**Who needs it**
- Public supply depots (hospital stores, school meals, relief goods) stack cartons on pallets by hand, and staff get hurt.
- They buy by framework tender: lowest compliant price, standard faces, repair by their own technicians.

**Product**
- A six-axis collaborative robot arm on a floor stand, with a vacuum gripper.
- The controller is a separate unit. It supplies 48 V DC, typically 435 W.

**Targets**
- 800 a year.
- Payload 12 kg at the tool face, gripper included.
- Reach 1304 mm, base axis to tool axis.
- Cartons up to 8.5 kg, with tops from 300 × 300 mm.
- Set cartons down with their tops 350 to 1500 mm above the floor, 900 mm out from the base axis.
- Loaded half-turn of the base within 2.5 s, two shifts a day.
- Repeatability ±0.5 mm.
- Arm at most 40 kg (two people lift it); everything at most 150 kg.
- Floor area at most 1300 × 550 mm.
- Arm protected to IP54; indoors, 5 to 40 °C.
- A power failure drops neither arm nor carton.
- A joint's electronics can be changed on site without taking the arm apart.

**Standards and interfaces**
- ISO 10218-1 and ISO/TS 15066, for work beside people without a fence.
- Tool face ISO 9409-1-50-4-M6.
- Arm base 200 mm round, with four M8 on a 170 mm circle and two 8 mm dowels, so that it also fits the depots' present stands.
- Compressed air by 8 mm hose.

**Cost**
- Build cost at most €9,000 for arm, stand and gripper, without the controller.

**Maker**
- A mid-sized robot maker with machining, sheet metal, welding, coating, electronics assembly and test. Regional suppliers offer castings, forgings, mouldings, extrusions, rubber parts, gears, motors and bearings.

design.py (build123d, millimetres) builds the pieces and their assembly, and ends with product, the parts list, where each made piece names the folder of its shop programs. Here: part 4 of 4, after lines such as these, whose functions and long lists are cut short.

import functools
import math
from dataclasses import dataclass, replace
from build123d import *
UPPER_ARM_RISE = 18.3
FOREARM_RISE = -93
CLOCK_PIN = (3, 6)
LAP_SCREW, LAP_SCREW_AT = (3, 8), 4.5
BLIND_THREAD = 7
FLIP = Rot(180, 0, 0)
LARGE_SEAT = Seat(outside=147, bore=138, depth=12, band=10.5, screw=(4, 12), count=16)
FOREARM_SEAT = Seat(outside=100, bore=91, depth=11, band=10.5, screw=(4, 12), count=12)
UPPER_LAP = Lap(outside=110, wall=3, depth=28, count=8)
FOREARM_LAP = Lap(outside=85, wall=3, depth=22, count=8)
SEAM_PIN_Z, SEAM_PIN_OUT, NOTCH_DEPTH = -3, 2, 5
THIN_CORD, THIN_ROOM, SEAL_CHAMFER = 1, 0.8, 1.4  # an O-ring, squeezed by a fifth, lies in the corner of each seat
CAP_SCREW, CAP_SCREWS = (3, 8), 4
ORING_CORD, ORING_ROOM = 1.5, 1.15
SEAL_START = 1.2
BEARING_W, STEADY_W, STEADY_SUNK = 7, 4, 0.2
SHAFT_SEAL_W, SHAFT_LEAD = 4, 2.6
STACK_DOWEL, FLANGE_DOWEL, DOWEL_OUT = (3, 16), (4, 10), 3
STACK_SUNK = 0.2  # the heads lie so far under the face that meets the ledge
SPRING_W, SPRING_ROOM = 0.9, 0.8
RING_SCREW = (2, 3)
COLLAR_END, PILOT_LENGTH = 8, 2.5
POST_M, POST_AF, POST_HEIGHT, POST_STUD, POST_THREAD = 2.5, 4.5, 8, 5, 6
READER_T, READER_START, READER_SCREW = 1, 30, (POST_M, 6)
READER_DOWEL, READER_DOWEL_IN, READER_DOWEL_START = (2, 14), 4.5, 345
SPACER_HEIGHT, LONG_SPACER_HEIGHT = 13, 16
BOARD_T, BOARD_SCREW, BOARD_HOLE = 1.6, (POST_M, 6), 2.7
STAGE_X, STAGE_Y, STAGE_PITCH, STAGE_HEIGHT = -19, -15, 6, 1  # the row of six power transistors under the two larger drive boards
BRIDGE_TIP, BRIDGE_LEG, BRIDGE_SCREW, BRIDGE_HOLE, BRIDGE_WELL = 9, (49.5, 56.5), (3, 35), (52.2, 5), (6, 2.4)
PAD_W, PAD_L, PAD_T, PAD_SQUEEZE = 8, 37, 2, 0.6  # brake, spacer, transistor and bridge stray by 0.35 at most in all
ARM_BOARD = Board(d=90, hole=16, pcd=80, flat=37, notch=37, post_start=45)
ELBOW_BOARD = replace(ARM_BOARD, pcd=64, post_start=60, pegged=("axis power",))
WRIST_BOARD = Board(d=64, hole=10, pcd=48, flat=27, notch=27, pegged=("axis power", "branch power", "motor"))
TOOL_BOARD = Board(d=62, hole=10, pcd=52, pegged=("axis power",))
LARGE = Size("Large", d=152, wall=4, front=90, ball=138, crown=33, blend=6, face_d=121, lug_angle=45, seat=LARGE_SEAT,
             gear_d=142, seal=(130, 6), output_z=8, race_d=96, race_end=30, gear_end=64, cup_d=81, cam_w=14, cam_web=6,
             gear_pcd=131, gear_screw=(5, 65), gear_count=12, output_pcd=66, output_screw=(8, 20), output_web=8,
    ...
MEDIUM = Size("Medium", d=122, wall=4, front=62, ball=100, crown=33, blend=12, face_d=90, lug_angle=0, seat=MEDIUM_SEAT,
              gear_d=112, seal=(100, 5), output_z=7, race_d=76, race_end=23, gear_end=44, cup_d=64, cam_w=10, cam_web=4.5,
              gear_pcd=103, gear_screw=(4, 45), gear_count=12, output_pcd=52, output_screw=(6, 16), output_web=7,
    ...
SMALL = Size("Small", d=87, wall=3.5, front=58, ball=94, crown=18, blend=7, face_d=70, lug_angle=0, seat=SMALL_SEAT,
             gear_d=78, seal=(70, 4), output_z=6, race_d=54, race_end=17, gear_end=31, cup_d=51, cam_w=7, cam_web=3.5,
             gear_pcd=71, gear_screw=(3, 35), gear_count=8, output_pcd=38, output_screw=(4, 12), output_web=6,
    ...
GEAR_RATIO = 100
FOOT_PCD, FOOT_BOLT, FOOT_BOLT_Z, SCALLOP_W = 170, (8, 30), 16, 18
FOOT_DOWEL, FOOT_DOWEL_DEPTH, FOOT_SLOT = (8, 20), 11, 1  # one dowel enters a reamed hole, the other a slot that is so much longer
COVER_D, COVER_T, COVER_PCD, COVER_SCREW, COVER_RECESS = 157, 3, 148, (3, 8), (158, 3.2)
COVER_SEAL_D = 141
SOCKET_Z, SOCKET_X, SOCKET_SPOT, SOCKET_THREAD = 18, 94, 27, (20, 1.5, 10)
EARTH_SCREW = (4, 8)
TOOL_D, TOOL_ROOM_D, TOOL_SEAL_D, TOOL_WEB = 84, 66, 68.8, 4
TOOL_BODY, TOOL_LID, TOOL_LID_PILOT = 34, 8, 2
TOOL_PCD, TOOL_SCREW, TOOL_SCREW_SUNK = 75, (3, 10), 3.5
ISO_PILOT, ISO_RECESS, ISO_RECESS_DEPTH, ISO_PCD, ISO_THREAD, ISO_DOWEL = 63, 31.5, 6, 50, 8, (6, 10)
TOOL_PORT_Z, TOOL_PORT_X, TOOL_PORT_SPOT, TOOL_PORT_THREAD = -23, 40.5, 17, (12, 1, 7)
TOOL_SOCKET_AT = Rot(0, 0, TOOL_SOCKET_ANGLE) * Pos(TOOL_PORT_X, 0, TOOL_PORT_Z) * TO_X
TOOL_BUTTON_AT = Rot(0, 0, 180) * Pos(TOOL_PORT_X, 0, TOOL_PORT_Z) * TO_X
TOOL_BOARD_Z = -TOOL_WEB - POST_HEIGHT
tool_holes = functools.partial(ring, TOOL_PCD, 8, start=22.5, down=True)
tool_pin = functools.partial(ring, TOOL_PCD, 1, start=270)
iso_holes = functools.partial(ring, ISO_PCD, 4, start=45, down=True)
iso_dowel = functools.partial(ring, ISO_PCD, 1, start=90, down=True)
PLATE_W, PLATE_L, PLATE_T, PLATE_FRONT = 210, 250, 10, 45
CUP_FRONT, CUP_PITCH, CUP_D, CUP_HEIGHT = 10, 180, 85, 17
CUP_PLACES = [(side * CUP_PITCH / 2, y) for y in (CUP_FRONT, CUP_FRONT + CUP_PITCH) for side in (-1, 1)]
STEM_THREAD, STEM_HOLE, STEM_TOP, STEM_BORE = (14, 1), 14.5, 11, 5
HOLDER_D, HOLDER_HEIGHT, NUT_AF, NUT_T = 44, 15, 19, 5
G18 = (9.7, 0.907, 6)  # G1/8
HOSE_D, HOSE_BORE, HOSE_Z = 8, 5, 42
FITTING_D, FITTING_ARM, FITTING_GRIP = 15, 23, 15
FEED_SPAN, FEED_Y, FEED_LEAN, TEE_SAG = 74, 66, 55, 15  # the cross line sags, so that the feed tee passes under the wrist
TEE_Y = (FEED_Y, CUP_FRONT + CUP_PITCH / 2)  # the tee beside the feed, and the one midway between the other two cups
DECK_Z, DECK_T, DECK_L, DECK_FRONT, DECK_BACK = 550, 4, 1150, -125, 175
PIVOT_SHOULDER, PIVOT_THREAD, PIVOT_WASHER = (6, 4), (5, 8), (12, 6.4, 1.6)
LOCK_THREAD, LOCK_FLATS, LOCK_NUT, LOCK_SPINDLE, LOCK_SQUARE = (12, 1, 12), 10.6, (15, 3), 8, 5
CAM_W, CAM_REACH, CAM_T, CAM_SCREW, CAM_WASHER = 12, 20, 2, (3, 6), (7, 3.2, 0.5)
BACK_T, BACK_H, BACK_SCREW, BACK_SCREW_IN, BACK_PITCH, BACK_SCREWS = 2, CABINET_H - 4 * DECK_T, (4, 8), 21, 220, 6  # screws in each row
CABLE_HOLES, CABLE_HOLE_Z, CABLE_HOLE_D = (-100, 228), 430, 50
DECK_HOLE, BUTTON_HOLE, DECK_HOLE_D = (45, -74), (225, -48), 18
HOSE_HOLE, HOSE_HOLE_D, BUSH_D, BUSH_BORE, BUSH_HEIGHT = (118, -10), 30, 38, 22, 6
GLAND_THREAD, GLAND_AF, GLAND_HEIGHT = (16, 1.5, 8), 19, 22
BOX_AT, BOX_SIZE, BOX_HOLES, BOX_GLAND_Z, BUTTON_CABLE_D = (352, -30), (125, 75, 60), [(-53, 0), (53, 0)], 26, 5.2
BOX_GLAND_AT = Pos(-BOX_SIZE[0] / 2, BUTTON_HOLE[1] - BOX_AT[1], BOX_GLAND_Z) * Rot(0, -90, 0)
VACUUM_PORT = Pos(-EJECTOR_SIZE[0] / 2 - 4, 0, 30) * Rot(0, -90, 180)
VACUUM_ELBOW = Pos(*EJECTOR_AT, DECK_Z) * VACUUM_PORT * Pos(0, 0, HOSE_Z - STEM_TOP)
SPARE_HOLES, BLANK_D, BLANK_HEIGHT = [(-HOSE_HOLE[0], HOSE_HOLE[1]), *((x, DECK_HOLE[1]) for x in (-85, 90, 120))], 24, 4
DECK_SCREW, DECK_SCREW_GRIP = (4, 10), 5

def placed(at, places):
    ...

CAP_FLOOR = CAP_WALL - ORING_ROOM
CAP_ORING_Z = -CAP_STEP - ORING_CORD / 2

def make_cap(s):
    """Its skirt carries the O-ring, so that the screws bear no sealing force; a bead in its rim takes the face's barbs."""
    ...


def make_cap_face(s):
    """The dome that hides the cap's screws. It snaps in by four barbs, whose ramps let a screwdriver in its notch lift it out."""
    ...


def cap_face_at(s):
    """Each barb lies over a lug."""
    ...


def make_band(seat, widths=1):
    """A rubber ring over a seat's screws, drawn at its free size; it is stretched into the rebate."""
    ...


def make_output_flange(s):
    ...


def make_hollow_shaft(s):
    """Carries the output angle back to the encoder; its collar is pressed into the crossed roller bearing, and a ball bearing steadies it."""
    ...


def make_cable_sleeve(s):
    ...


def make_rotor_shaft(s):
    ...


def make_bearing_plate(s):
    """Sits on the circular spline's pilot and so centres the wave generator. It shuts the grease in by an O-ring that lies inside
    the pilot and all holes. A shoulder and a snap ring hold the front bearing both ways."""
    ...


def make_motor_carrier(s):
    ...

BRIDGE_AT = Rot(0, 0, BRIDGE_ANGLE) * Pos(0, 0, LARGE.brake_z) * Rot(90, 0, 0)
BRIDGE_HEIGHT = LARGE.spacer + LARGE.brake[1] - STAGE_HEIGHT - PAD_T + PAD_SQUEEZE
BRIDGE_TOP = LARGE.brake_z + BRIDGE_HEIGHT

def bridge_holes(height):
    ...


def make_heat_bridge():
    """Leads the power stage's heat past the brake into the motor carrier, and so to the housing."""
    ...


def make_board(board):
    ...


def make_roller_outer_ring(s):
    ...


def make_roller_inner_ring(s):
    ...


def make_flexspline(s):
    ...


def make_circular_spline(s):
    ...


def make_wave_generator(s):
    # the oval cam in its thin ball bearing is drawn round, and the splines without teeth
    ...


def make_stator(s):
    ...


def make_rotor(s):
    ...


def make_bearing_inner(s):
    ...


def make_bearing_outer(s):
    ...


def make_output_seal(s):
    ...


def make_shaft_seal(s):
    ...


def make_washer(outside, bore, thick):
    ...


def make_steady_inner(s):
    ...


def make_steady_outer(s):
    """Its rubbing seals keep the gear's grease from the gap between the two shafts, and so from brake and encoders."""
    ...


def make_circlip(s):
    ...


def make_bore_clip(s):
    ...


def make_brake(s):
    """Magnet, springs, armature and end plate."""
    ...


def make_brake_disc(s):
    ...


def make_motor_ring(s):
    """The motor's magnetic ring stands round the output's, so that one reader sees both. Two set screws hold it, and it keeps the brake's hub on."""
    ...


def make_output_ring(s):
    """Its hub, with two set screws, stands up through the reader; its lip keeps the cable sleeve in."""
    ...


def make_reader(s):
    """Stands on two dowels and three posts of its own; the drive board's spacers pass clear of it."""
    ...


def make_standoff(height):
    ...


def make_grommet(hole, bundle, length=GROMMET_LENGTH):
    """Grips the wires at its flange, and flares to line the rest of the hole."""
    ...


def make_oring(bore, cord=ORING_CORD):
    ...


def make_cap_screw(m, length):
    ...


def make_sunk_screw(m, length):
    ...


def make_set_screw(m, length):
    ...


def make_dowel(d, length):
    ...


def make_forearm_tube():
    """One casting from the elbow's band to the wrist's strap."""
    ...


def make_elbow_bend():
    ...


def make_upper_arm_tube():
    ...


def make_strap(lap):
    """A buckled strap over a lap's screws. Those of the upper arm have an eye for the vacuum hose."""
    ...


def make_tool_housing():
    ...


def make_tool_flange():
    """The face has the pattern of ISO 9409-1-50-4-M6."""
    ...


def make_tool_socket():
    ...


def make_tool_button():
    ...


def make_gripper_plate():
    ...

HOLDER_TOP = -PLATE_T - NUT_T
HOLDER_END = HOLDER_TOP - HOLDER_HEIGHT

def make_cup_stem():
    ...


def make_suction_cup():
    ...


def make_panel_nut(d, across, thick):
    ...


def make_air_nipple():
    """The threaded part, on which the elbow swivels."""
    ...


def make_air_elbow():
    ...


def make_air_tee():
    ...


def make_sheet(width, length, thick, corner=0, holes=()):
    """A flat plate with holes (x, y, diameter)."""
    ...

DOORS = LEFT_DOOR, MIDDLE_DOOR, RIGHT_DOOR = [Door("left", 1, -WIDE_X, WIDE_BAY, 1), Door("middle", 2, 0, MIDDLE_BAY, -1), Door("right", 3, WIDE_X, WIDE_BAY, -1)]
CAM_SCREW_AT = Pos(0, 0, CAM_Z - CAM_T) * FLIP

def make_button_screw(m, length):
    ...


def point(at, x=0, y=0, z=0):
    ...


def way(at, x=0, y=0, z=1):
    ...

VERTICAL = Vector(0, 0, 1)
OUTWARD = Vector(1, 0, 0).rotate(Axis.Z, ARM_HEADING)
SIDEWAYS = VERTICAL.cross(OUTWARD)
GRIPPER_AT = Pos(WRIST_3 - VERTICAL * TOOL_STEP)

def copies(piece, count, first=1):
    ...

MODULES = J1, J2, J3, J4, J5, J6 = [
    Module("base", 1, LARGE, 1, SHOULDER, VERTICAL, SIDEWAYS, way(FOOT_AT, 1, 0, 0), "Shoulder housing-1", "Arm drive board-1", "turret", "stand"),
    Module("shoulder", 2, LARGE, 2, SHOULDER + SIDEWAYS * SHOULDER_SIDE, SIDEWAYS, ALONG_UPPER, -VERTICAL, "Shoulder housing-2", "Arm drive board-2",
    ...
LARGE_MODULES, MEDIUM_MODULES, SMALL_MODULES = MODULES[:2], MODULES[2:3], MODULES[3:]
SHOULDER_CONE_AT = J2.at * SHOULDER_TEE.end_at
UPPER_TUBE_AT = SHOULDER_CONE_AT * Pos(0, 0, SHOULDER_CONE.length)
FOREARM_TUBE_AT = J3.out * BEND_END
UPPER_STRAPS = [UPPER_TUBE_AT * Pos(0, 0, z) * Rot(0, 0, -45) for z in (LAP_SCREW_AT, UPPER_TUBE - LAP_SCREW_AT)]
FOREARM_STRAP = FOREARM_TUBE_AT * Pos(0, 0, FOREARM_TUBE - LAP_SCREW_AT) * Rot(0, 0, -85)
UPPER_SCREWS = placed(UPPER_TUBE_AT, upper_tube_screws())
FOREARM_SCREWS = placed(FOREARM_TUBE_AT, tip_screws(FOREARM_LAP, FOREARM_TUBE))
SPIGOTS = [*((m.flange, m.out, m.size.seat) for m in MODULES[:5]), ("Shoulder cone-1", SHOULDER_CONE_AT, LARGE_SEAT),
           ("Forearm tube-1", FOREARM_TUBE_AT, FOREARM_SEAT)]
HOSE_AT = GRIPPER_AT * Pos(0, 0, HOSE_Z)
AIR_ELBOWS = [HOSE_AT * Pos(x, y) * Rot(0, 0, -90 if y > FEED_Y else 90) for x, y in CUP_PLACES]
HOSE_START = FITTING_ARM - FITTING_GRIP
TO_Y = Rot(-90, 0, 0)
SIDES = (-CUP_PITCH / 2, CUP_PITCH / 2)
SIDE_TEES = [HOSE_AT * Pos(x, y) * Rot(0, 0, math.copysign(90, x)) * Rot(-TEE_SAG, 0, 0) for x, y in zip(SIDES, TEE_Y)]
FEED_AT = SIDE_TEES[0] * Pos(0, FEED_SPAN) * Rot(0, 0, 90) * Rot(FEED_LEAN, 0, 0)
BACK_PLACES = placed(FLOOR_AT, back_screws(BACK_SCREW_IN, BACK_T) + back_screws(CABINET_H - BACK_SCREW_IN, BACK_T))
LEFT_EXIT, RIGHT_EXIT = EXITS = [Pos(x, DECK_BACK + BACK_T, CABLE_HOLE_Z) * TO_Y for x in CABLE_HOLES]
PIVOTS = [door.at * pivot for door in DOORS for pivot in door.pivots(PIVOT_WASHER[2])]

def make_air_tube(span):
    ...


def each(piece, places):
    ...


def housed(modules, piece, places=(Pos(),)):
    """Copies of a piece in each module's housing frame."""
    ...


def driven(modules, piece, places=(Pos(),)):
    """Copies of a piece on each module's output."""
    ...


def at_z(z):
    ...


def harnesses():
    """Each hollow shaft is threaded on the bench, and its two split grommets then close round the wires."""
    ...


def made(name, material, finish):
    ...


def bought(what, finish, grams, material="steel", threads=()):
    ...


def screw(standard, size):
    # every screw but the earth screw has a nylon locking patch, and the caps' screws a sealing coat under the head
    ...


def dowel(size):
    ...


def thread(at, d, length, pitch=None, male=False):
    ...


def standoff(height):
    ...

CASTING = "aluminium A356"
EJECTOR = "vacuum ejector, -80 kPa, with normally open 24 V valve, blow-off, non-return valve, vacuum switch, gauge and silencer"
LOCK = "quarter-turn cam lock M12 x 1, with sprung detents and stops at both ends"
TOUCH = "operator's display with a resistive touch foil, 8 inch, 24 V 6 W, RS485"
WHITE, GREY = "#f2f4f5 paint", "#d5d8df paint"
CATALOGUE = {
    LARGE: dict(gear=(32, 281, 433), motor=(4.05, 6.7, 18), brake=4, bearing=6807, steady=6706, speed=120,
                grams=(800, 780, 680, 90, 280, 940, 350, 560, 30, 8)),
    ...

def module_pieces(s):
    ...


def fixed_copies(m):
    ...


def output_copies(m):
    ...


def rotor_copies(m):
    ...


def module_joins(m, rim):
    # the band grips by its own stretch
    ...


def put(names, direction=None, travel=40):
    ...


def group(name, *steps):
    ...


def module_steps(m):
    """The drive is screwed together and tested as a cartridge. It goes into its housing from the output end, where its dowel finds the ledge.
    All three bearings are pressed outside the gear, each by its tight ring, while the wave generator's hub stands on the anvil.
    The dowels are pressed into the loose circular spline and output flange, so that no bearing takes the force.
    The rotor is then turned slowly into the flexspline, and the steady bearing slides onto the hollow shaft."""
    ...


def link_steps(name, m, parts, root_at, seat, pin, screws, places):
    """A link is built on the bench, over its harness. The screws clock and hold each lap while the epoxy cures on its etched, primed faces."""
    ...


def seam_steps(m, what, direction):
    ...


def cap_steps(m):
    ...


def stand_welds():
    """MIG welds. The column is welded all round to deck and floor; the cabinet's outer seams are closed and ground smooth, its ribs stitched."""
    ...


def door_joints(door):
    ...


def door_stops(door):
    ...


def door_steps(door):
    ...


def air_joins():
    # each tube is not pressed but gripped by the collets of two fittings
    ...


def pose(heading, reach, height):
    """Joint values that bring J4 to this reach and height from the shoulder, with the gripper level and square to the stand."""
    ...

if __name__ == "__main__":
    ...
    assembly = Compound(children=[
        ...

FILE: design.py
        *each(make_oring(LARGE_SEAT.oring, THIN_CORD), placed(SHOULDER_CONE_AT, LARGE_SEAT.corner())),  # Upper arm O-ring
        *each(make_sunk_screw(*LARGE_SEAT.screw), placed(SHOULDER_CONE_AT, LARGE_SEAT.screws())),  # Upper arm screw
        UPPER_TUBE_AT * make_upper_arm_tube(),  # Upper arm tube-1
        J3.out * make_elbow_bend(),  # Elbow bend-1
        FOREARM_TUBE_AT * make_band(FOREARM_SEAT, 2),  # Forearm band-1
        *each(make_oring(FOREARM_SEAT.oring, THIN_CORD), placed(FOREARM_TUBE_AT, FOREARM_SEAT.corner())),  # Forearm O-ring
        *each(make_sunk_screw(*FOREARM_SEAT.screw), placed(FOREARM_TUBE_AT, FOREARM_SEAT.screws())),  # Forearm screw
        FOREARM_TUBE_AT * make_forearm_tube(),  # Forearm tube-1
        *each(make_sunk_screw(*LAP_SCREW), UPPER_SCREWS + FOREARM_SCREWS),  # Tube screw
        *each(make_dowel(*CLOCK_PIN), [at * seat.pin(SEAM_PIN_OUT - CLOCK_PIN[1])[0] for _, at, seat in SPIGOTS]),  # Seam pin
        *each(make_strap(UPPER_LAP), UPPER_STRAPS),  # Upper arm strap
        FOREARM_STRAP * make_strap(FOREARM_LAP),  # Forearm strap-1

        *housed(LARGE_MODULES, make_roller_outer_ring(LARGE)),  # Large roller outer ring
        *driven(LARGE_MODULES, make_roller_inner_ring(LARGE)),  # Large roller inner ring
        *housed(LARGE_MODULES, make_circular_spline(LARGE)),  # Large circular spline
        *driven(LARGE_MODULES, make_flexspline(LARGE)),  # Large flexspline
        *housed(LARGE_MODULES, make_wave_generator(LARGE)),  # Large wave generator
        *housed(LARGE_MODULES, make_cap_screw(*LARGE.gear_screw), LARGE.gear_holes(LARGE.head_z)),  # Large gear screw
        *housed(LARGE_MODULES, make_output_seal(LARGE), at_z(SEAL_START)),  # Large output seal
        *driven(LARGE_MODULES, make_output_flange(LARGE)),  # Large output flange
        *driven(LARGE_MODULES, make_cap_screw(*LARGE.output_screw), LARGE.output_holes(LARGE.output_z - LARGE.output_web)),  # Large output screw
        *driven(LARGE_MODULES, make_sunk_screw(*LARGE.seat.screw), LARGE.seat.screws()),  # Large seam screw
        *driven(LARGE_MODULES, make_band(LARGE.seat)),  # Large seam band
        *driven(LARGE_MODULES, make_hollow_shaft(LARGE)),  # Large hollow shaft
        *driven(LARGE_MODULES, make_cable_sleeve(LARGE)),  # Large cable sleeve
        *housed(LARGE_MODULES, make_rotor_shaft(LARGE)),  # Large rotor shaft
        *housed(LARGE_MODULES, make_cap_screw(*LARGE.cam_screw), LARGE.cam_holes(LARGE.hub_z + LARGE.hub[1])),  # Large cam screw
        *housed(LARGE_MODULES, make_oring(LARGE.gear_oring), at_z(LARGE.gear_groove_z + ORING_ROOM / 2)),  # Large gear O-ring
        *housed(LARGE_MODULES, make_bearing_plate(LARGE)),  # Large bearing plate
        *housed(LARGE_MODULES, make_shaft_seal(LARGE), [Pos(0, 0, LARGE.plate_z + SHAFT_SEAL_W) * FLIP]),  # Large shaft seal
        *housed(LARGE_MODULES, make_bearing_inner(LARGE), at_z(LARGE.front_bearing_z) + at_z(LARGE.rear_bearing_z)),  # Large bearing inner
        *housed(LARGE_MODULES, make_bearing_outer(LARGE), at_z(LARGE.front_bearing_z) + at_z(LARGE.rear_bearing_z)),  # Large bearing outer
        *housed(LARGE_MODULES, make_rotor(LARGE)),  # Large rotor
        *housed(LARGE_MODULES, make_stator(LARGE)),  # Large stator
        *housed(LARGE_MODULES, make_circlip(LARGE), at_z(LARGE.clip_z)),  # Large circlip
        *housed(LARGE_MODULES, make_bore_clip(LARGE), at_z(LARGE.bore_clip_z)),  # Large bore clip
        *housed(LARGE_MODULES, make_washer(LARGE.bearing_d - 0.4, LARGE.bearing_d - 5, SPRING_W), at_z(LARGE.clip_z)),  # Large wave spring
        *housed(LARGE_MODULES, make_motor_carrier(LARGE)),  # Large motor carrier
        *housed(LARGE_MODULES, make_sunk_screw(*LARGE.stack_screw), LARGE.stack_holes(LARGE.ledge_z - STACK_SUNK)),  # Large stack screw
        *housed(LARGE_MODULES, make_brake(LARGE)),  # Large brake
        *housed(LARGE_MODULES, make_brake_disc(LARGE)),  # Large brake disc
        *housed(LARGE_MODULES, make_cap_screw(*LARGE.brake_screw), LARGE.brake_holes(LARGE.brake_z + LARGE.brake[2])),  # Large brake screw
        *housed(LARGE_MODULES, make_motor_ring(LARGE)),  # Large motor encoder ring
        *driven(LARGE_MODULES, make_output_ring(LARGE)),  # Large output encoder ring
        *housed(LARGE_MODULES, make_reader(LARGE)),  # Large encoder reader
        *each(make_grommet(LARGE.board.hole, LARGE.bundle), [m.grommets()[0] for m in LARGE_MODULES]),  # Large board grommet
        *each(make_grommet(LARGE.board.hole, LARGE.bundle, LARGE.output_web + PILOT_LENGTH), [m.grommets()[1] for m in LARGE_MODULES]),  # Large flange grommet
        *housed(LARGE_MODULES, make_steady_outer(LARGE), at_z(LARGE.steady_z)),  # Large steady outer
        *housed(LARGE_MODULES, make_steady_inner(LARGE), at_z(LARGE.steady_z)),  # Large steady inner
        *driven(LARGE_MODULES, make_oring(LARGE.seat.oring, THIN_CORD), LARGE.seat.corner()),  # Large seam O-ring
        *housed(LARGE_MODULES, make_oring(LARGE.cap_pilot), [LARGE.cap_at * Pos(0, 0, CAP_ORING_Z)]),  # Large cap O-ring
        *housed(LARGE_MODULES, make_cap(LARGE), [LARGE.cap_at]),  # Large cap
        *housed(LARGE_MODULES, make_sunk_screw(*CAP_SCREW), placed(LARGE.cap_at, LARGE.cap_holes(CAP_FLOOR))),  # Large cap screw
        *housed(LARGE_MODULES, make_cap_face(LARGE), [cap_face_at(LARGE)]),  # Large cap face

        *housed(MEDIUM_MODULES, make_roller_outer_ring(MEDIUM)),  # Medium roller outer ring
        *driven(MEDIUM_MODULES, make_roller_inner_ring(MEDIUM)),  # Medium roller inner ring
        *housed(MEDIUM_MODULES, make_circular_spline(MEDIUM)),  # Medium circular spline
        *driven(MEDIUM_MODULES, make_flexspline(MEDIUM)),  # Medium flexspline
        *housed(MEDIUM_MODULES, make_wave_generator(MEDIUM)),  # Medium wave generator
        *housed(MEDIUM_MODULES, make_cap_screw(*MEDIUM.gear_screw), MEDIUM.gear_holes(MEDIUM.head_z)),  # Medium gear screw
        *housed(MEDIUM_MODULES, make_output_seal(MEDIUM), at_z(SEAL_START)),  # Medium output seal
        *driven(MEDIUM_MODULES, make_output_flange(MEDIUM)),  # Medium output flange
        *driven(MEDIUM_MODULES, make_cap_screw(*MEDIUM.output_screw), MEDIUM.output_holes(MEDIUM.output_z - MEDIUM.output_web)),  # Medium output screw
        *driven(MEDIUM_MODULES, make_sunk_screw(*MEDIUM.seat.screw), MEDIUM.seat.screws()),  # Medium seam screw
        *driven(MEDIUM_MODULES, make_band(MEDIUM.seat)),  # Medium seam band
        *driven(MEDIUM_MODULES, make_hollow_shaft(MEDIUM)),  # Medium hollow shaft
        *driven(MEDIUM_MODULES, make_cable_sleeve(MEDIUM)),  # Medium cable sleeve
        *housed(MEDIUM_MODULES, make_rotor_shaft(MEDIUM)),  # Medium rotor shaft
        *housed(MEDIUM_MODULES, make_cap_screw(*MEDIUM.cam_screw), MEDIUM.cam_holes(MEDIUM.hub_z + MEDIUM.hub[1])),  # Medium cam screw
        *housed(MEDIUM_MODULES, make_oring(MEDIUM.gear_oring), at_z(MEDIUM.gear_groove_z + ORING_ROOM / 2)),  # Medium gear O-ring
        *housed(MEDIUM_MODULES, make_bearing_plate(MEDIUM)),  # Medium bearing plate
        *housed(MEDIUM_MODULES, make_shaft_seal(MEDIUM), [Pos(0, 0, MEDIUM.plate_z + SHAFT_SEAL_W) * FLIP]),  # Medium shaft seal
        *housed(MEDIUM_MODULES, make_bearing_inner(MEDIUM), at_z(MEDIUM.front_bearing_z) + at_z(MEDIUM.rear_bearing_z)),  # Medium bearing inner
        *housed(MEDIUM_MODULES, make_bearing_outer(MEDIUM), at_z(MEDIUM.front_bearing_z) + at_z(MEDIUM.rear_bearing_z)),  # Medium bearing outer
        *housed(MEDIUM_MODULES, make_rotor(MEDIUM)),  # Medium rotor
        *housed(MEDIUM_MODULES, make_stator(MEDIUM)),  # Medium stator
        *housed(MEDIUM_MODULES, make_circlip(MEDIUM), at_z(MEDIUM.clip_z)),  # Medium circlip
        *housed(MEDIUM_MODULES, make_bore_clip(MEDIUM), at_z(MEDIUM.bore_clip_z)),  # Medium bore clip
        *housed(MEDIUM_MODULES, make_washer(MEDIUM.bearing_d - 0.4, MEDIUM.bearing_d - 5, SPRING_W), at_z(MEDIUM.clip_z)),  # Medium wave spring
        *housed(MEDIUM_MODULES, make_motor_carrier(MEDIUM)),  # Medium motor carrier
        *housed(MEDIUM_MODULES, make_sunk_screw(*MEDIUM.stack_screw), MEDIUM.stack_holes(MEDIUM.ledge_z - STACK_SUNK)),  # Medium stack screw
        *housed(MEDIUM_MODULES, make_brake(MEDIUM)),  # Medium brake
        *housed(MEDIUM_MODULES, make_brake_disc(MEDIUM)),  # Medium brake disc
        *housed(MEDIUM_MODULES, make_cap_screw(*MEDIUM.brake_screw), MEDIUM.brake_holes(MEDIUM.brake_z + MEDIUM.brake[2])),  # Medium brake screw
        *housed(MEDIUM_MODULES, make_motor_ring(MEDIUM)),  # Medium motor encoder ring
        *driven(MEDIUM_MODULES, make_output_ring(MEDIUM)),  # Medium output encoder ring
        *housed(MEDIUM_MODULES, make_reader(MEDIUM)),  # Medium encoder reader
        *each(make_grommet(MEDIUM.board.hole, MEDIUM.bundle), [m.grommets()[0] for m in MEDIUM_MODULES]),  # Medium board grommet
        *each(make_grommet(MEDIUM.board.hole, MEDIUM.bundle, MEDIUM.output_web + PILOT_LENGTH), [m.grommets()[1] for m in MEDIUM_MODULES]),  # Medium flange grommet
        *housed(MEDIUM_MODULES, make_steady_outer(MEDIUM), at_z(MEDIUM.steady_z)),  # Medium steady outer
        *housed(MEDIUM_MODULES, make_steady_inner(MEDIUM), at_z(MEDIUM.steady_z)),  # Medium steady inner
        *driven(MEDIUM_MODULES, make_oring(MEDIUM.seat.oring, THIN_CORD), MEDIUM.seat.corner()),  # Medium seam O-ring
        *housed(MEDIUM_MODULES, make_oring(MEDIUM.cap_pilot), [MEDIUM.cap_at * Pos(0, 0, CAP_ORING_Z)]),  # Medium cap O-ring
        *housed(MEDIUM_MODULES, make_cap(MEDIUM), [MEDIUM.cap_at]),  # Medium cap
        *housed(MEDIUM_MODULES, make_sunk_screw(*CAP_SCREW), placed(MEDIUM.cap_at, MEDIUM.cap_holes(CAP_FLOOR))),  # Medium cap screw
        *housed(MEDIUM_MODULES, make_cap_face(MEDIUM), [cap_face_at(MEDIUM)]),  # Medium cap face

        *housed(SMALL_MODULES, make_roller_outer_ring(SMALL)),  # Small roller outer ring
        *driven(SMALL_MODULES, make_roller_inner_ring(SMALL)),  # Small roller inner ring
        *housed(SMALL_MODULES, make_circular_spline(SMALL)),  # Small circular spline
        *driven(SMALL_MODULES, make_flexspline(SMALL)),  # Small flexspline
        *housed(SMALL_MODULES, make_wave_generator(SMALL)),  # Small wave generator
        *housed(SMALL_MODULES, make_cap_screw(*SMALL.gear_screw), SMALL.gear_holes(SMALL.head_z)),  # Small gear screw
        *housed(SMALL_MODULES, make_output_seal(SMALL), at_z(SEAL_START)),  # Small output seal
        *driven([J4, J5], make_output_flange(SMALL)),  # Small output flange
        *driven([J4, J5], make_cap_screw(*SMALL.output_screw), SMALL.output_holes(SMALL.output_z - SMALL.output_web)),  # Small output screw
        *driven([J4, J5], make_sunk_screw(*SMALL.seat.screw), SMALL.seat.screws()),  # Small seam screw
        *driven([J4, J5], make_band(SMALL.seat)),  # Small seam band
        *driven(SMALL_MODULES, make_hollow_shaft(SMALL)),  # Small hollow shaft
        *driven(SMALL_MODULES, make_cable_sleeve(SMALL)),  # Small cable sleeve
        *housed(SMALL_MODULES, make_rotor_shaft(SMALL)),  # Small rotor shaft
        *housed(SMALL_MODULES, make_cap_screw(*SMALL.cam_screw), SMALL.cam_holes(SMALL.hub_z + SMALL.hub[1])),  # Small cam screw
        *housed(SMALL_MODULES, make_oring(SMALL.gear_oring), at_z(SMALL.gear_groove_z + ORING_ROOM / 2)),  # Small gear O-ring
        *housed(SMALL_MODULES, make_bearing_plate(SMALL)),  # Small bearing plate
        *housed(SMALL_MODULES, make_shaft_seal(SMALL), [Pos(0, 0, SMALL.plate_z + SHAFT_SEAL_W) * FLIP]),  # Small shaft seal
        *housed(SMALL_MODULES, make_bearing_inner(SMALL), at_z(SMALL.front_bearing_z) + at_z(SMALL.rear_bearing_z)),  # Small bearing inner
        *housed(SMALL_MODULES, make_bearing_outer(SMALL), at_z(SMALL.front_bearing_z) + at_z(SMALL.rear_bearing_z)),  # Small bearing outer
        *housed(SMALL_MODULES, make_rotor(SMALL)),  # Small rotor
        *housed(SMALL_MODULES, make_stator(SMALL)),  # Small stator
        *housed(SMALL_MODULES, make_circlip(SMALL), at_z(SMALL.clip_z)),  # Small circlip
        *housed(SMALL_MODULES, make_bore_clip(SMALL), at_z(SMALL.bore_clip_z)),  # Small bore clip
        *housed(SMALL_MODULES, make_washer(SMALL.bearing_d - 0.4, SMALL.bearing_d - 5, SPRING_W), at_z(SMALL.clip_z)),  # Small wave spring
        *housed(SMALL_MODULES, make_motor_carrier(SMALL)),  # Small motor carrier
        *housed(SMALL_MODULES, make_sunk_screw(*SMALL.stack_screw), SMALL.stack_holes(SMALL.ledge_z - STACK_SUNK)),  # Small stack screw
        *housed(SMALL_MODULES, make_brake(SMALL)),  # Small brake
        *housed(SMALL_MODULES, make_brake_disc(SMALL)),  # Small brake disc
        *housed(SMALL_MODULES, make_cap_screw(*SMALL.brake_screw), SMALL.brake_holes(SMALL.brake_z + SMALL.brake[2])),  # Small brake screw
        *housed(SMALL_MODULES, make_motor_ring(SMALL)),  # Small motor encoder ring
        *driven(SMALL_MODULES, make_output_ring(SMALL)),  # Small output encoder ring
        *housed(SMALL_MODULES, make_reader(SMALL)),  # Small encoder reader
        *each(make_grommet(SMALL.board.hole, SMALL.bundle), [m.grommets()[0] for m in SMALL_MODULES]),  # Small board grommet
        *each(make_grommet(SMALL.board.hole, SMALL.bundle, SMALL.output_web + PILOT_LENGTH), [m.grommets()[1] for m in [J4, J5]]),  # Small flange grommet
        *housed(SMALL_MODULES, make_steady_outer(SMALL), at_z(SMALL.steady_z)),  # Small steady outer
        *housed(SMALL_MODULES, make_steady_inner(SMALL), at_z(SMALL.steady_z)),  # Small steady inner
        *driven([J4, J5], make_oring(SMALL.seat.oring, THIN_CORD), SMALL.seat.corner()),  # Small seam O-ring
        *housed(SMALL_MODULES, make_oring(SMALL.cap_pilot), [SMALL.cap_at * Pos(0, 0, CAP_ORING_Z)]),  # Small cap O-ring
        *housed(SMALL_MODULES, make_cap(SMALL), [SMALL.cap_at]),  # Small cap
        *housed(SMALL_MODULES, make_sunk_screw(*CAP_SCREW), placed(SMALL.cap_at, SMALL.cap_holes(CAP_FLOOR))),  # Small cap screw
        *housed(SMALL_MODULES, make_cap_face(SMALL), [cap_face_at(SMALL)]),  # Small cap face

        *each(make_dowel(*STACK_DOWEL), [m.at * p for m in MODULES for p in m.size.stack_dowel(m.size.ledge_z + DOWEL_OUT, down=True)]),  # Stack dowel
        *each(make_dowel(*FLANGE_DOWEL), [m.out * p for m in MODULES for p in m.size.flange_dowel(m.size.output_z - DOWEL_OUT)]),  # Flange dowel
        *each(make_set_screw(*RING_SCREW), [m.at * p for m in MODULES for p in m.size.motor_ring_screws()]),  # Motor ring screw
        *each(make_set_screw(*RING_SCREW), [m.out * p for m in MODULES for p in m.size.output_ring_screws()]),  # Output ring screw
        *housed(LARGE_MODULES, make_heat_bridge(), [BRIDGE_AT]),  # Heat bridge
        *housed(LARGE_MODULES, make_cap_screw(*BRIDGE_SCREW), placed(BRIDGE_AT, bridge_holes(BRIDGE_HEIGHT - BRIDGE_WELL[1]))),  # Bridge screw
        *housed(LARGE_MODULES, make_sheet(PAD_W, PAD_L, PAD_T), [Pos(STAGE_X, STAGE_Y, BRIDGE_TOP)]),  # Gap pad
        *housed(LARGE_MODULES, make_board(ARM_BOARD), at_z(LARGE.board_z)),  # Arm drive board
        *housed(MEDIUM_MODULES, make_board(ELBOW_BOARD), at_z(MEDIUM.board_z)),  # Elbow drive board
        *housed(SMALL_MODULES, make_board(WRIST_BOARD), at_z(SMALL.board_z)),  # Wrist drive board
        *each(make_standoff(POST_HEIGHT), [m.at * p for m in MODULES for p in m.size.reader_posts(m.size.brake_end)]
              + placed(J6.out, TOOL_BOARD.posts(-TOOL_WEB, down=True))),  # Standoff
        *each(make_dowel(*READER_DOWEL), [m.at * p for m in MODULES for p in m.size.reader_dowels(m.size.brake_end - READER_DOWEL_IN)]),  # Reader dowel
        *each(make_button_screw(*READER_SCREW), [m.at * p for m in MODULES for p in m.size.reader_posts(m.size.reader_z + READER_T)]),  # Reader screw
        *housed(LARGE_MODULES, make_standoff(LONG_SPACER_HEIGHT), ARM_BOARD.posts(LARGE.brake_end)),  # Long board spacer
        *each(make_standoff(SPACER_HEIGHT), [m.at * p for m in MEDIUM_MODULES + SMALL_MODULES for p in m.size.board.posts(m.size.brake_end)]),  # Board spacer
        *each(make_cap_screw(*BOARD_SCREW), [m.at * p for m in MODULES for p in m.size.board.posts(m.size.board_top)]),  # Board screw

        J6.out * make_tool_housing(),  # Tool housing-1
        J6.grommets()[1] * make_grommet(TOOL_BOARD.hole, SMALL.bundle, TOOL_WEB + SMALL.output_z + PILOT_LENGTH),  # Tool grommet-1

        J6.out * Pos(0, 0, THIN_ROOM / 2 - TOOL_BODY) * make_oring(TOOL_ROOM_D, THIN_CORD),  # Tool O-ring-1
        *driven([J6], make_cap_screw(SMALL.output_screw[0], SMALL.output_screw[1] + TOOL_WEB), SMALL.output_holes(-TOOL_WEB)),  # Tool housing screw
        J6.out * Pos(0, 0, TOOL_BOARD_Z) * FLIP * make_board(TOOL_BOARD),  # Tool board-1
        *driven([J6], make_cap_screw(*BOARD_SCREW), TOOL_BOARD.posts(TOOL_BOARD_Z - BOARD_T, down=True)),  # Tool board screw
        J6.out * TOOL_SOCKET_AT * make_tool_socket(),  # Tool socket-1
        J6.out * TOOL_BUTTON_AT * make_tool_button(),  # Tool button-1
        *driven([J6], make_dowel(*CLOCK_PIN), tool_pin(-TOOL_BODY - DOWEL_OUT)),  # Tool flange pin
        J6.out * make_tool_flange(),  # Tool flange-1
        *driven([J6], make_cap_screw(*TOOL_SCREW), tool_holes(TOOL_SCREW_SUNK - TOOL_BODY - TOOL_LID)),  # Tool flange screw

        GRIPPER_AT * make_gripper_plate(),  # Gripper plate-1
        *each(make_dowel(*ISO_DOWEL), placed(GRIPPER_AT, iso_dowel(ISO_DOWEL[1] / 2))),  # Gripper dowel
        *each(make_cap_screw(6, 16), placed(GRIPPER_AT, iso_holes(-PLATE_T))),  # Gripper screw
        *each(make_cup_stem(), [GRIPPER_AT * Pos(x, y) for x, y in CUP_PLACES]),  # Cup stem
        *each(make_suction_cup(), [GRIPPER_AT * Pos(x, y) for x, y in CUP_PLACES]),  # Suction cup
        *each(make_panel_nut(STEM_THREAD[0], NUT_AF, NUT_T), [GRIPPER_AT * Pos(x, y, z) for z in (HOLDER_TOP, 0) for x, y in CUP_PLACES]),  # Stem nut
        *each(make_air_elbow(), [*AIR_ELBOWS, VACUUM_ELBOW]),  # Air elbow
        *each(make_air_nipple(), [*AIR_ELBOWS, VACUUM_ELBOW]),  # Air nipple
        *each(make_air_tee(), [*SIDE_TEES, FEED_AT]),  # Air tee
        HOSE_AT * Pos(SIDES[0], CUP_FRONT + HOSE_START) * TO_Y * make_air_tube(FEED_Y - CUP_FRONT),  # Short air tube-1
        HOSE_AT * Pos(SIDES[0], FEED_Y + HOSE_START) * TO_Y * make_air_tube(CUP_FRONT + CUP_PITCH - FEED_Y),  # Long air tube-1
        *each(make_air_tube(CUP_PITCH / 2), [HOSE_AT * Pos(SIDES[1], y + HOSE_START) * TO_Y for y in (CUP_FRONT, TEE_Y[1])]),  # Half air tube
        SIDE_TEES[0] * Pos(0, HOSE_START) * TO_Y * make_air_tube(FEED_SPAN),  # Feed air tube-1
    ])

    upper_screws, forearm_screws = copies("Tube screw", len(UPPER_SCREWS)), copies("Tube screw", len(FOREARM_SCREWS), len(UPPER_SCREWS) + 1)
    bodies = {
        "stand": [],
        "turret": [],
        "upper arm": ["Shoulder cone-1", "Upper arm O-ring-1", "Upper arm band-1", "Upper arm tube-1", *copies("Upper arm screw", LARGE_SEAT.count),
                      *upper_screws, *copies("Upper arm strap", 2), "Seam pin-6"],
        "forearm": ["Elbow bend-1", "Forearm O-ring-1", "Forearm band-1", "Forearm tube-1", "Forearm strap-1",
                    *copies("Forearm screw", FOREARM_SEAT.count), *forearm_screws, "Seam pin-7"],
        "inner wrist": [],
        "outer wrist": [],
        "tool": ["Tool flange-1", "Tool O-ring-1", "Tool board-1", "Tool socket-1", "Tool button-1", *copies("Standoff", 3, 19), *copies("Tool board screw", 3),
                 *copies("Tool flange screw", 8), "Gripper plate-1", "Gripper dowel-1", *copies("Gripper screw", 4), *copies("Cup stem", 4),
                 *copies("Suction cup", 4), *copies("Stem nut", 8), *copies("Air elbow", 4), *copies("Air tee", 3), *copies("Half air tube", 2),
                 "Short air tube-1", "Long air tube-1", "Feed air tube-1", *copies("Air nipple", 4), "Tool flange pin-1"],
    }
    links = list(bodies)
    for m in MODULES:
        bodies[m.body] += fixed_copies(m)
        bodies[m.out_body] += output_copies(m)
        bodies[f"{m.name} motor shaft"] = rotor_copies(m)
    for door in DOORS:
        bodies[f"{door.name} door"] = [f"{door.piece}-1", door.own("Lock barrel"), door.own("Lock nut")]
        bodies[f"{door.name} lock"] = [door.own("Lock spindle"), door.own("Lock cam"), door.own("Cam washer"), door.own("Lock screw")]
    axes = [VERTICAL, SIDEWAYS, SIDEWAYS, SIDEWAYS, OUTWARD, VERTICAL]
    rims = ["Foot-1", J1.housing, "Elbow bend-1", J5.housing, J6.housing, None]
    up, down, right, left, far, near = [0, 0, 1], [0, 0, -1], [1, 0, 0], [-1, 0, 0], [0, 1, 0], [0, -1, 0]

    product = {
        "name": "Six-axis collaborative palletizing robot arm, 12 kg",
        "yearly": 800,
        "pieces": {
            **made("Foot", CASTING, "aluminium"), **made("Foot cover", "aluminium 5052-H32", "aluminium"),
            **{k: v for name in ("Shoulder housing", "Elbow housing", "Forearm housing", "Wrist housing", "Shoulder cone", "Elbow bend", "Forearm tube")
               for k, v in made(name, CASTING, WHITE).items()},
            **made("Upper arm tube", "aluminium 6061-T6", WHITE),
            **made("Upper arm band", "rubber NBR", "black rubber"), **made("Forearm band", "rubber NBR", "black rubber"),
            **module_pieces(LARGE), **module_pieces(MEDIUM), **module_pieces(SMALL),
            **{k: v for name in ("Arm drive board", "Elbow drive board", "Wrist drive board", "Tool board") for k, v in made(name, "FR4", "green").items()},
            **made("Heat bridge", "aluminium 6063-T6", "aluminium"),
            **made("Tool housing", "aluminium 6061-T6", "aluminium"), **made("Tool flange", "aluminium 7075-T6", "aluminium"),
            **made("Gripper plate", "aluminium 6061-T6", "aluminium"),
            **{k: v for name in ("Short air tube", "Long air tube", "Feed air tube", "Half air tube") for k, v in made(name, "TPU", "clear").items()},
            **{k: v for name in ("Skid", "Cabinet floor", "End wall", "Cabinet rib", "Controller plate", "Deck", "Pivot lug", "Door keeper", "Lower column",
                                 "Column step", "Upper column", "Column head") for k, v in made(name, "mild steel S235", GREY).items()},
            **{k: v for name in ("Back panel", *(door.piece for door in DOORS)) for k, v in made(name, "steel DC01", GREY).items()},
            "Pivot screw": bought("socket shoulder screw {} x {}, M{} x {}".format(*PIVOT_SHOULDER, *PIVOT_THREAD), "blackened steel", 5,
                                  threads=[thread(Pos(), *PIVOT_THREAD, male=True)]),
            "Pivot washer": {"bought": f"NYLON M{PIVOT_SHOULDER[0]}"}, "Lock screw": screw("ISO4762", CAM_SCREW), "Back screw": screw("ISO7380", BACK_SCREW),
            "Lock barrel": bought(LOCK, "black paint", 6, "zinc", [thread(Pos(), *LOCK_THREAD[::2], LOCK_THREAD[1], male=True)]),
            "Lock spindle": bought(LOCK, "black paint", 9, "zinc", [thread(CAM_SCREW_AT, CAM_SCREW[0], BLIND_THREAD)]),
            "Lock cam": bought(f"flat cam {CAM_REACH} for a lock with a square of {LOCK_SQUARE}", "zinc steel", 4),
            "Cam washer": {"bought": f"ISO7089 M{CAM_SCREW[0]}"},
            "Lock nut": bought("panel nut M12 x 1", "chrome", 2, "brass", [thread(Pos(0, 0, LOCK_NUT[1]), LOCK_THREAD[0], LOCK_NUT[1], LOCK_THREAD[1])]),
            "Gap pad": bought(f"self-adhesive thermal gap pad {PAD_W} x {PAD_L} x {PAD_T}, 5 W/mK, 30 Shore 00", "#8fa3c8 plastic", 1.8, "silicone"),
            "Standoff": standoff(POST_HEIGHT), "Board spacer": standoff(SPACER_HEIGHT), "Long board spacer": standoff(LONG_SPACER_HEIGHT),
            "Arm socket": bought("M23 panel socket with leads, 8 pins, 28 A", "chrome", 45, "brass",
                                 [thread(Pos(), SOCKET_THREAD[0], SOCKET_THREAD[2], SOCKET_THREAD[1], male=True)]),
            "Arm plug": bought("M23 angled plug, 8 pins, 28 A, with a locking ring", "black plastic", 110, "zinc"),
            "Tool socket": bought("M12 panel socket, 12 pins, 24 V", "chrome", 10, "brass",
                                  [thread(Pos(), TOOL_PORT_THREAD[0], TOOL_PORT_THREAD[2], TOOL_PORT_THREAD[1], male=True)]),
            "Tool button": bought("lit piezo push button, 12 mm, for hand guiding", "#35c46a plastic", 8, "aluminium",
                                  [thread(Pos(), TOOL_PORT_THREAD[0], TOOL_PORT_THREAD[2], TOOL_PORT_THREAD[1], male=True)]),
            "Upper arm strap": bought("cable tie 7 x 400 with a guide ring", "black plastic", 4, "PA6"),
            "Forearm strap": bought("cable tie 7 x 300", "black plastic", 3, "PA6"),
            "Tool grommet": bought(f"extra long split cable grommet {TOOL_BOARD.hole} / {SMALL.bundle}", "black rubber", 2, "rubber EPDM"),
            "Upper arm O-ring": {"bought": f"ORING {LARGE_SEAT.oring}x{THIN_CORD}"}, "Forearm O-ring": {"bought": f"ORING {FOREARM_SEAT.oring}x{THIN_CORD}"},
            "Foot O-ring": {"bought": f"ORING {COVER_SEAL_D - 2 * ORING_CORD:g}x{ORING_CORD}"}, "Tool O-ring": {"bought": f"ORING {TOOL_ROOM_D}x{THIN_CORD}"},
            "Deck grommet": bought("split cable grommet 18 / 12", "black rubber", 2, "rubber EPDM"),
            "Button cable grommet": bought(f"cable grommet {DECK_HOLE_D} / {BUTTON_CABLE_D}", "black rubber", 2, "rubber EPDM"),
            "Panel grommet": bought(f"open grommet for a {CABLE_HOLE_D} hole", "black rubber", 5, "rubber EPDM"),
            "Hose grommet": bought(f"cable grommet {DECK_HOLE_D} / {HOSE_D}", "black rubber", 2, "rubber EPDM"),
            "Hose bush": bought(f"smooth-bore bush {HOSE_HOLE_D} / {BUSH_BORE}", "black plastic", 9, "acetal (POM)"),
            "Box gland": bought(f"cable gland M16 x 1.5, closed on {BUTTON_CABLE_D}", "white plastic", 8, "PA6",
                                [thread(Pos(), *GLAND_THREAD[::2], GLAND_THREAD[1], male=True)]),
            "Button box": bought("control station with two push buttons, 24 V", "#8f9aa6 plastic", 260, "ABS",
                                 [thread(BOX_GLAND_AT, GLAND_THREAD[0], GLAND_THREAD[2] + 1, GLAND_THREAD[1])]),
            "Push button": bought("control station with two push buttons, 24 V", "black plastic", 25, "ABS"),
            "Ejector": bought(EJECTOR, "aluminium", 480, "aluminium", [thread(VACUUM_PORT, G18[0], G18[2] + 1.5, G18[1])]),
            "Ejector silencer": bought(EJECTOR, "#2c2a33 plastic", 60, "PBT"), "Vacuum switch": bought(EJECTOR, "#c9c4c8 plastic", 35, "PBT"),
            "Vacuum gauge": bought(EJECTOR, "black plastic", 30, "ABS"), "Gauge dial": bought(EJECTOR, "aluminium", 2, "aluminium"),
            "Touch panel": bought(TOUCH, "#c9cbd1 plastic", 700, "ABS"), "Touch screen": bought(TOUCH, "#45484f plastic", 13, "PET"),
            "Blanking plug": bought(f"blanking plug for a hole of {DECK_HOLE_D}", "black rubber", 4, "rubber EPDM"),
            "Cup stem": bought("flat suction cup 85, NBR, on an M14 x 1 stem", "aluminium", 70, "aluminium",
                               [thread(Pos(0, 0, STEM_TOP), STEM_THREAD[0], STEM_TOP - HOLDER_TOP, STEM_THREAD[1], male=True),
                                thread(Pos(0, 0, STEM_TOP), G18[0], G18[2] + 1.5, G18[1])]),
            "Suction cup": bought("flat suction cup 85, NBR, on an M14 x 1 stem", "black rubber", 50, "rubber NBR"),
            "Stem nut": bought("panel nut M14 x 1", "chrome", 6, "brass", [thread(Pos(0, 0, NUT_T), STEM_THREAD[0], NUT_T, STEM_THREAD[1])]),
            "Air elbow": bought("push-in swivel elbow, 8 mm on G1/8", "black plastic", 7, "PBT"),
            "Air nipple": bought("push-in swivel elbow, 8 mm on G1/8", "chrome", 10, "brass",
                                 [thread(Pos(0, 0, STEM_TOP - HOSE_Z), G18[0], G18[2], G18[1], male=True)]),
            "Air tee": bought("push-in tee, 8 mm", "black plastic", 12, "PBT"),
            "Foot bolt": screw("ISO4762", FOOT_BOLT), "Earth screw": screw("ISO4762", EARTH_SCREW), "Deck screw": screw("ISO4762", DECK_SCREW),
            "Cover screw": screw("ISO10642", COVER_SCREW), "Tube screw": screw("ISO10642", LAP_SCREW),
            "Upper arm screw": screw("ISO10642", LARGE_SEAT.screw), "Forearm screw": screw("ISO10642", FOREARM_SEAT.screw),
            "Board screw": screw("ISO4762", BOARD_SCREW), "Tool board screw": screw("ISO4762", BOARD_SCREW), "Reader screw": screw("ISO7380", READER_SCREW),
            "Tool housing screw": screw("ISO4762", (SMALL.output_screw[0], SMALL.output_screw[1] + TOOL_WEB)),
            "Tool flange screw": screw("ISO4762", TOOL_SCREW), "Gripper screw": screw("ISO4762", (6, 16)),
            "Motor ring screw": screw("ISO4026", RING_SCREW), "Output ring screw": screw("ISO4026", RING_SCREW),
            "Bridge screw": screw("ISO4762", BRIDGE_SCREW),
            "Foot dowel": dowel(FOOT_DOWEL), "Gripper dowel": dowel(ISO_DOWEL), "Stack dowel": dowel(STACK_DOWEL), "Flange dowel": dowel(FLANGE_DOWEL),
            "Seam pin": dowel(CLOCK_PIN), "Tool flange pin": dowel(CLOCK_PIN), "Reader dowel": dowel(READER_DOWEL),
        },
        "bodies": bodies,
        "joins": [
            *stand_welds(), *air_joins(), *(join for m, rim in zip(MODULES, rims) for join in module_joins(m, rim)),
            ["Upper arm tube-1", "Shoulder cone-1", "glue"], ["Upper arm tube-1", J3.housing, "glue"],
            ["Forearm tube-1", J4.housing, "glue"],
            ["Upper arm band-1", "Shoulder cone-1", "press"], ["Forearm band-1", "Forearm tube-1", "press"],
            *([strap, "Upper arm tube-1", "tie"] for strap in copies("Upper arm strap", 2)), ["Forearm strap-1", "Forearm tube-1", "tie"],
            *([dowel, "Column head-1", "press"] for dowel in copies("Foot dowel", 2)), ["Gripper dowel-1", "Gripper plate-1", "press"],
            *([f"Seam pin-{k + 1}", spigot, "press"] for k, (spigot, _, _) in enumerate(SPIGOTS)), ["Tool flange pin-1", "Tool housing-1", "press"],
            *([m.own("Gap pad"), m.own("Heat bridge"), "glue"] for m in LARGE_MODULES),
            *([plug, "Deck-1", "press"] for plug in copies("Blanking plug", len(SPARE_HOLES))), ["Touch screen-1", "Touch panel-1", "glue"],
            *([liner, "Deck-1", "press"] for liner in ("Deck grommet-1", "Button cable grommet-1", "Hose grommet-1", "Hose bush-1")),
            *([liner, "Back panel-1", "press"] for liner in copies("Panel grommet", len(EXITS))),
            ["Arm plug-1", "Arm socket-1", "press"],  # pushed on, then held by its threaded ring
        ],
        # base and wrist 3 make their whole turns with the hose on; shoulder, elbow and the other two wrists are stopped sooner by the controller,
        # where the arm would meet its column or itself, or the gripper the forearm
        "joints": [
            *({"name": m.name, "type": "hinge", "on": links[k], "moves": links[k + 1], "at": point(m.at, z=(m.size.output_z + m.size.race_end) / 2),
               "axis": axes[k], "range": [FOREARM_RISE - UPPER_ARM_RISE + end for end in (-168, 168)] if m is J3 else [-360, 360]}
              for k, m in enumerate(MODULES)),
            *({"name": f"{m.name} rotor", "type": "hinge", "on": m.body, "moves": f"{m.name} motor shaft",
               "at": point(m.at, z=m.size.front_bearing_z + BEARING_W / 2), "axis": axis} for m, axis in zip(MODULES, axes)),
            *(joint for door in DOORS for joint in door_joints(door)),
        ],
        "stops": [stop for door in DOORS for stop in door_stops(door)],
        # the rotor turns against the flexspline; at the base and the shoulder it is the housing that moves
        "couples": [{"follows": f"{m.name} rotor", "drive": m.name, "ratio": GEAR_RATIO if m.size is LARGE else -GEAR_RATIO,
                     "between": [m.one("wave generator"), m.one("flexspline")], "unit": True} for m in MODULES],
        "drives": [{"joint": m.name, "by": [m.one("stator"), m.one("rotor")], "rated": CATALOGUE[m.size]["gear"][1], "peak": CATALOGUE[m.size]["gear"][2],
                    "speed": CATALOGUE[m.size]["speed"], "brake": True} for m in MODULES],
        # the 12 kg include the gripper, which leaves 9.8 kg for a carton
        "tools": [{"on": "Tool flange-1", "at": GRIPPER_AT.position, "payload_kg": 12}],
        "harnesses": harnesses(),
        "order": [
            group("deck", put("Deck-1"), put([*copies("Pivot lug", len(PIVOTS)), *copies("Door keeper", len(DOORS))], far)),
            put(copies("Skid", 2)), put("Cabinet floor-1", up), put(["Controller plate-1", *copies("Cabinet rib", 2)], up),
            put("@deck", up, DECK_Z), put("End wall-1", left), put("End wall-2", right),
            # the column's top is welded on its own and fits under the mill; its head is faced, tapped and reamed, 270 from the nearest seam that follows
            group("column top", put("Column step-1"), put("Upper column-1", up), put("Column head-1", up)),
            group("column", put("Lower column-1"), put("@column top", up)), put("@column", up, DECK_Z),
            put([*copies("Foot dowel", 2), "Deck grommet-1", "Button cable grommet-1", "Hose grommet-1", "Hose bush-1"], up),
            group("ejector", put(["Ejector-1", "Ejector silencer-1", "Vacuum gauge-1", "Gauge dial-1", "Vacuum switch-1"]),
                  put(["Air elbow-5", "Air nipple-5"], left)),
            put("@ejector", up), put(["Button box-1", *copies("Push button", 2)], up),
            put(["Touch panel-1", "Touch screen-1"], up), put(copies("Blanking plug", len(SPARE_HOLES)), up),
            put(copies("Deck screw", 6), up, 80), put("Box gland-1", left),
            *(step for door in DOORS for step in door_steps(door)),
            group("back", put("Back panel-1"), put(copies("Panel grommet", len(EXITS)), far)), put("@back", far),
            put(copies("Back screw", len(BACK_PLACES)), far),
            *(step for m in MODULES for step in module_steps(m)),
            group("foot", put("Foot-1"), put("Arm socket-1", J1.mark), put("Earth screw-1", down, 100), put("Foot O-ring-1", down),
                  put("Foot cover-1", down), put(copies("Cover screw", 4), down)),
            put("@foot", up), put(copies("Foot bolt", 4), up, 120), *seam_steps(J1, "@base module", up),
            *seam_steps(J2, "@shoulder module", SIDEWAYS),
            *link_steps("upper arm", J3, ["Upper arm tube-1", "Shoulder cone-1"], SHOULDER_CONE_AT, LARGE_SEAT, "Seam pin-6", upper_screws, UPPER_SCREWS),
            *seam_steps(J3, "Elbow bend-1", -SIDEWAYS),
            *link_steps("forearm", J4, ["Forearm tube-1"], FOREARM_TUBE_AT, FOREARM_SEAT, "Seam pin-7", forearm_screws, FOREARM_SCREWS),
            *seam_steps(J4, "@wrist 2 module", SIDEWAYS), *seam_steps(J5, "@wrist 3 module", OUTWARD),
            put(copies("Standoff", 3, 19), down), put("Tool board-1", down), put(copies("Tool board screw", 3), down),
            put("Tool socket-1", way(J6.out * TOOL_SOCKET_AT)), put("Tool button-1", way(J6.out * TOOL_BUTTON_AT)),
            put(["Tool O-ring-1", "Tool flange pin-1"], down), put("Tool flange-1", down), put(copies("Tool flange screw", 8), down),
            *(step for m in MODULES for step in cap_steps(m)),
            group("left air line", put("Air tee-1"), put("Short air tube-1", near), put("Long air tube-1", far), put(["Air elbow-1", "Air nipple-1"], near),
                  put(["Air elbow-3", "Air nipple-3"], far), *(put(part, way(FEED_AT, 1, 0, 0)) for part in ("Feed air tube-1", "Air tee-3"))),
            group("right air line", put("Air tee-2"), put("Half air tube-1", near), put("Half air tube-2", far), put(["Air elbow-2", "Air nipple-2"], near),
                  put(["Air elbow-4", "Air nipple-4"], far)),
            *(group(f"cup {k}", put([f"Cup stem-{k}", f"Suction cup-{k}"]), put(f"Stem nut-{k}", up)) for k in range(1, 5)),
            group("gripper", put("Gripper plate-1"), *(put(f"@cup {k}", down) for k in range(1, 5)), put(copies("Stem nut", 4, 5), up),
                  put("@left air line", up), put("@right air line", up), put("Gripper dowel-1", up)),
            put("@gripper", down, 70), put(copies("Gripper screw", 4), down),
            {"put": [*copies("Upper arm strap", 2), "Forearm strap-1"], "in_place": "tied"}, put("Arm plug-1", J1.mark),
        ],
        "show": [
            {"move": pose(0, 560, -170), "seconds": 0.9},
            {"move": {**pose(-90, 800, -100), "wrist 2": 15}, "seconds": 1.4},
            {"move": {**pose(-90, 850, -300), "wrist 2": 0}, "seconds": 0.8},
            {"move": pose(-90, 800, -60), "seconds": 0.8},
            {"move": pose(90, 680, -120), "seconds": 2.6},
            {"move": pose(90, 680, -380), "seconds": 0.9},
        ],
        "stands": False,
        "mounted": copies("Skid", 2),  # by four M12 floor anchors
        "carries": [{"on": ["Tool flange-1"], "newtons": 118}],
        "spec": {"grams": 33500 + 2200 + 85000, "volts": 48, "watts": 435, "ip": 54, "mates": [["Tool flange-1", "PCD 50"], ["Foot-1", "PCD 170"]],
                 "flows": [{"of": "air", "bar": 0.8, "in": point(GRIPPER_AT, x, y, HOLDER_END), "bore": HOSE_BORE - 1,
                            "out": point(FEED_AT if x < 0 else SIDE_TEES[1], y=FITTING_ARM - 2)} for x, y in CUP_PLACES]},
    }
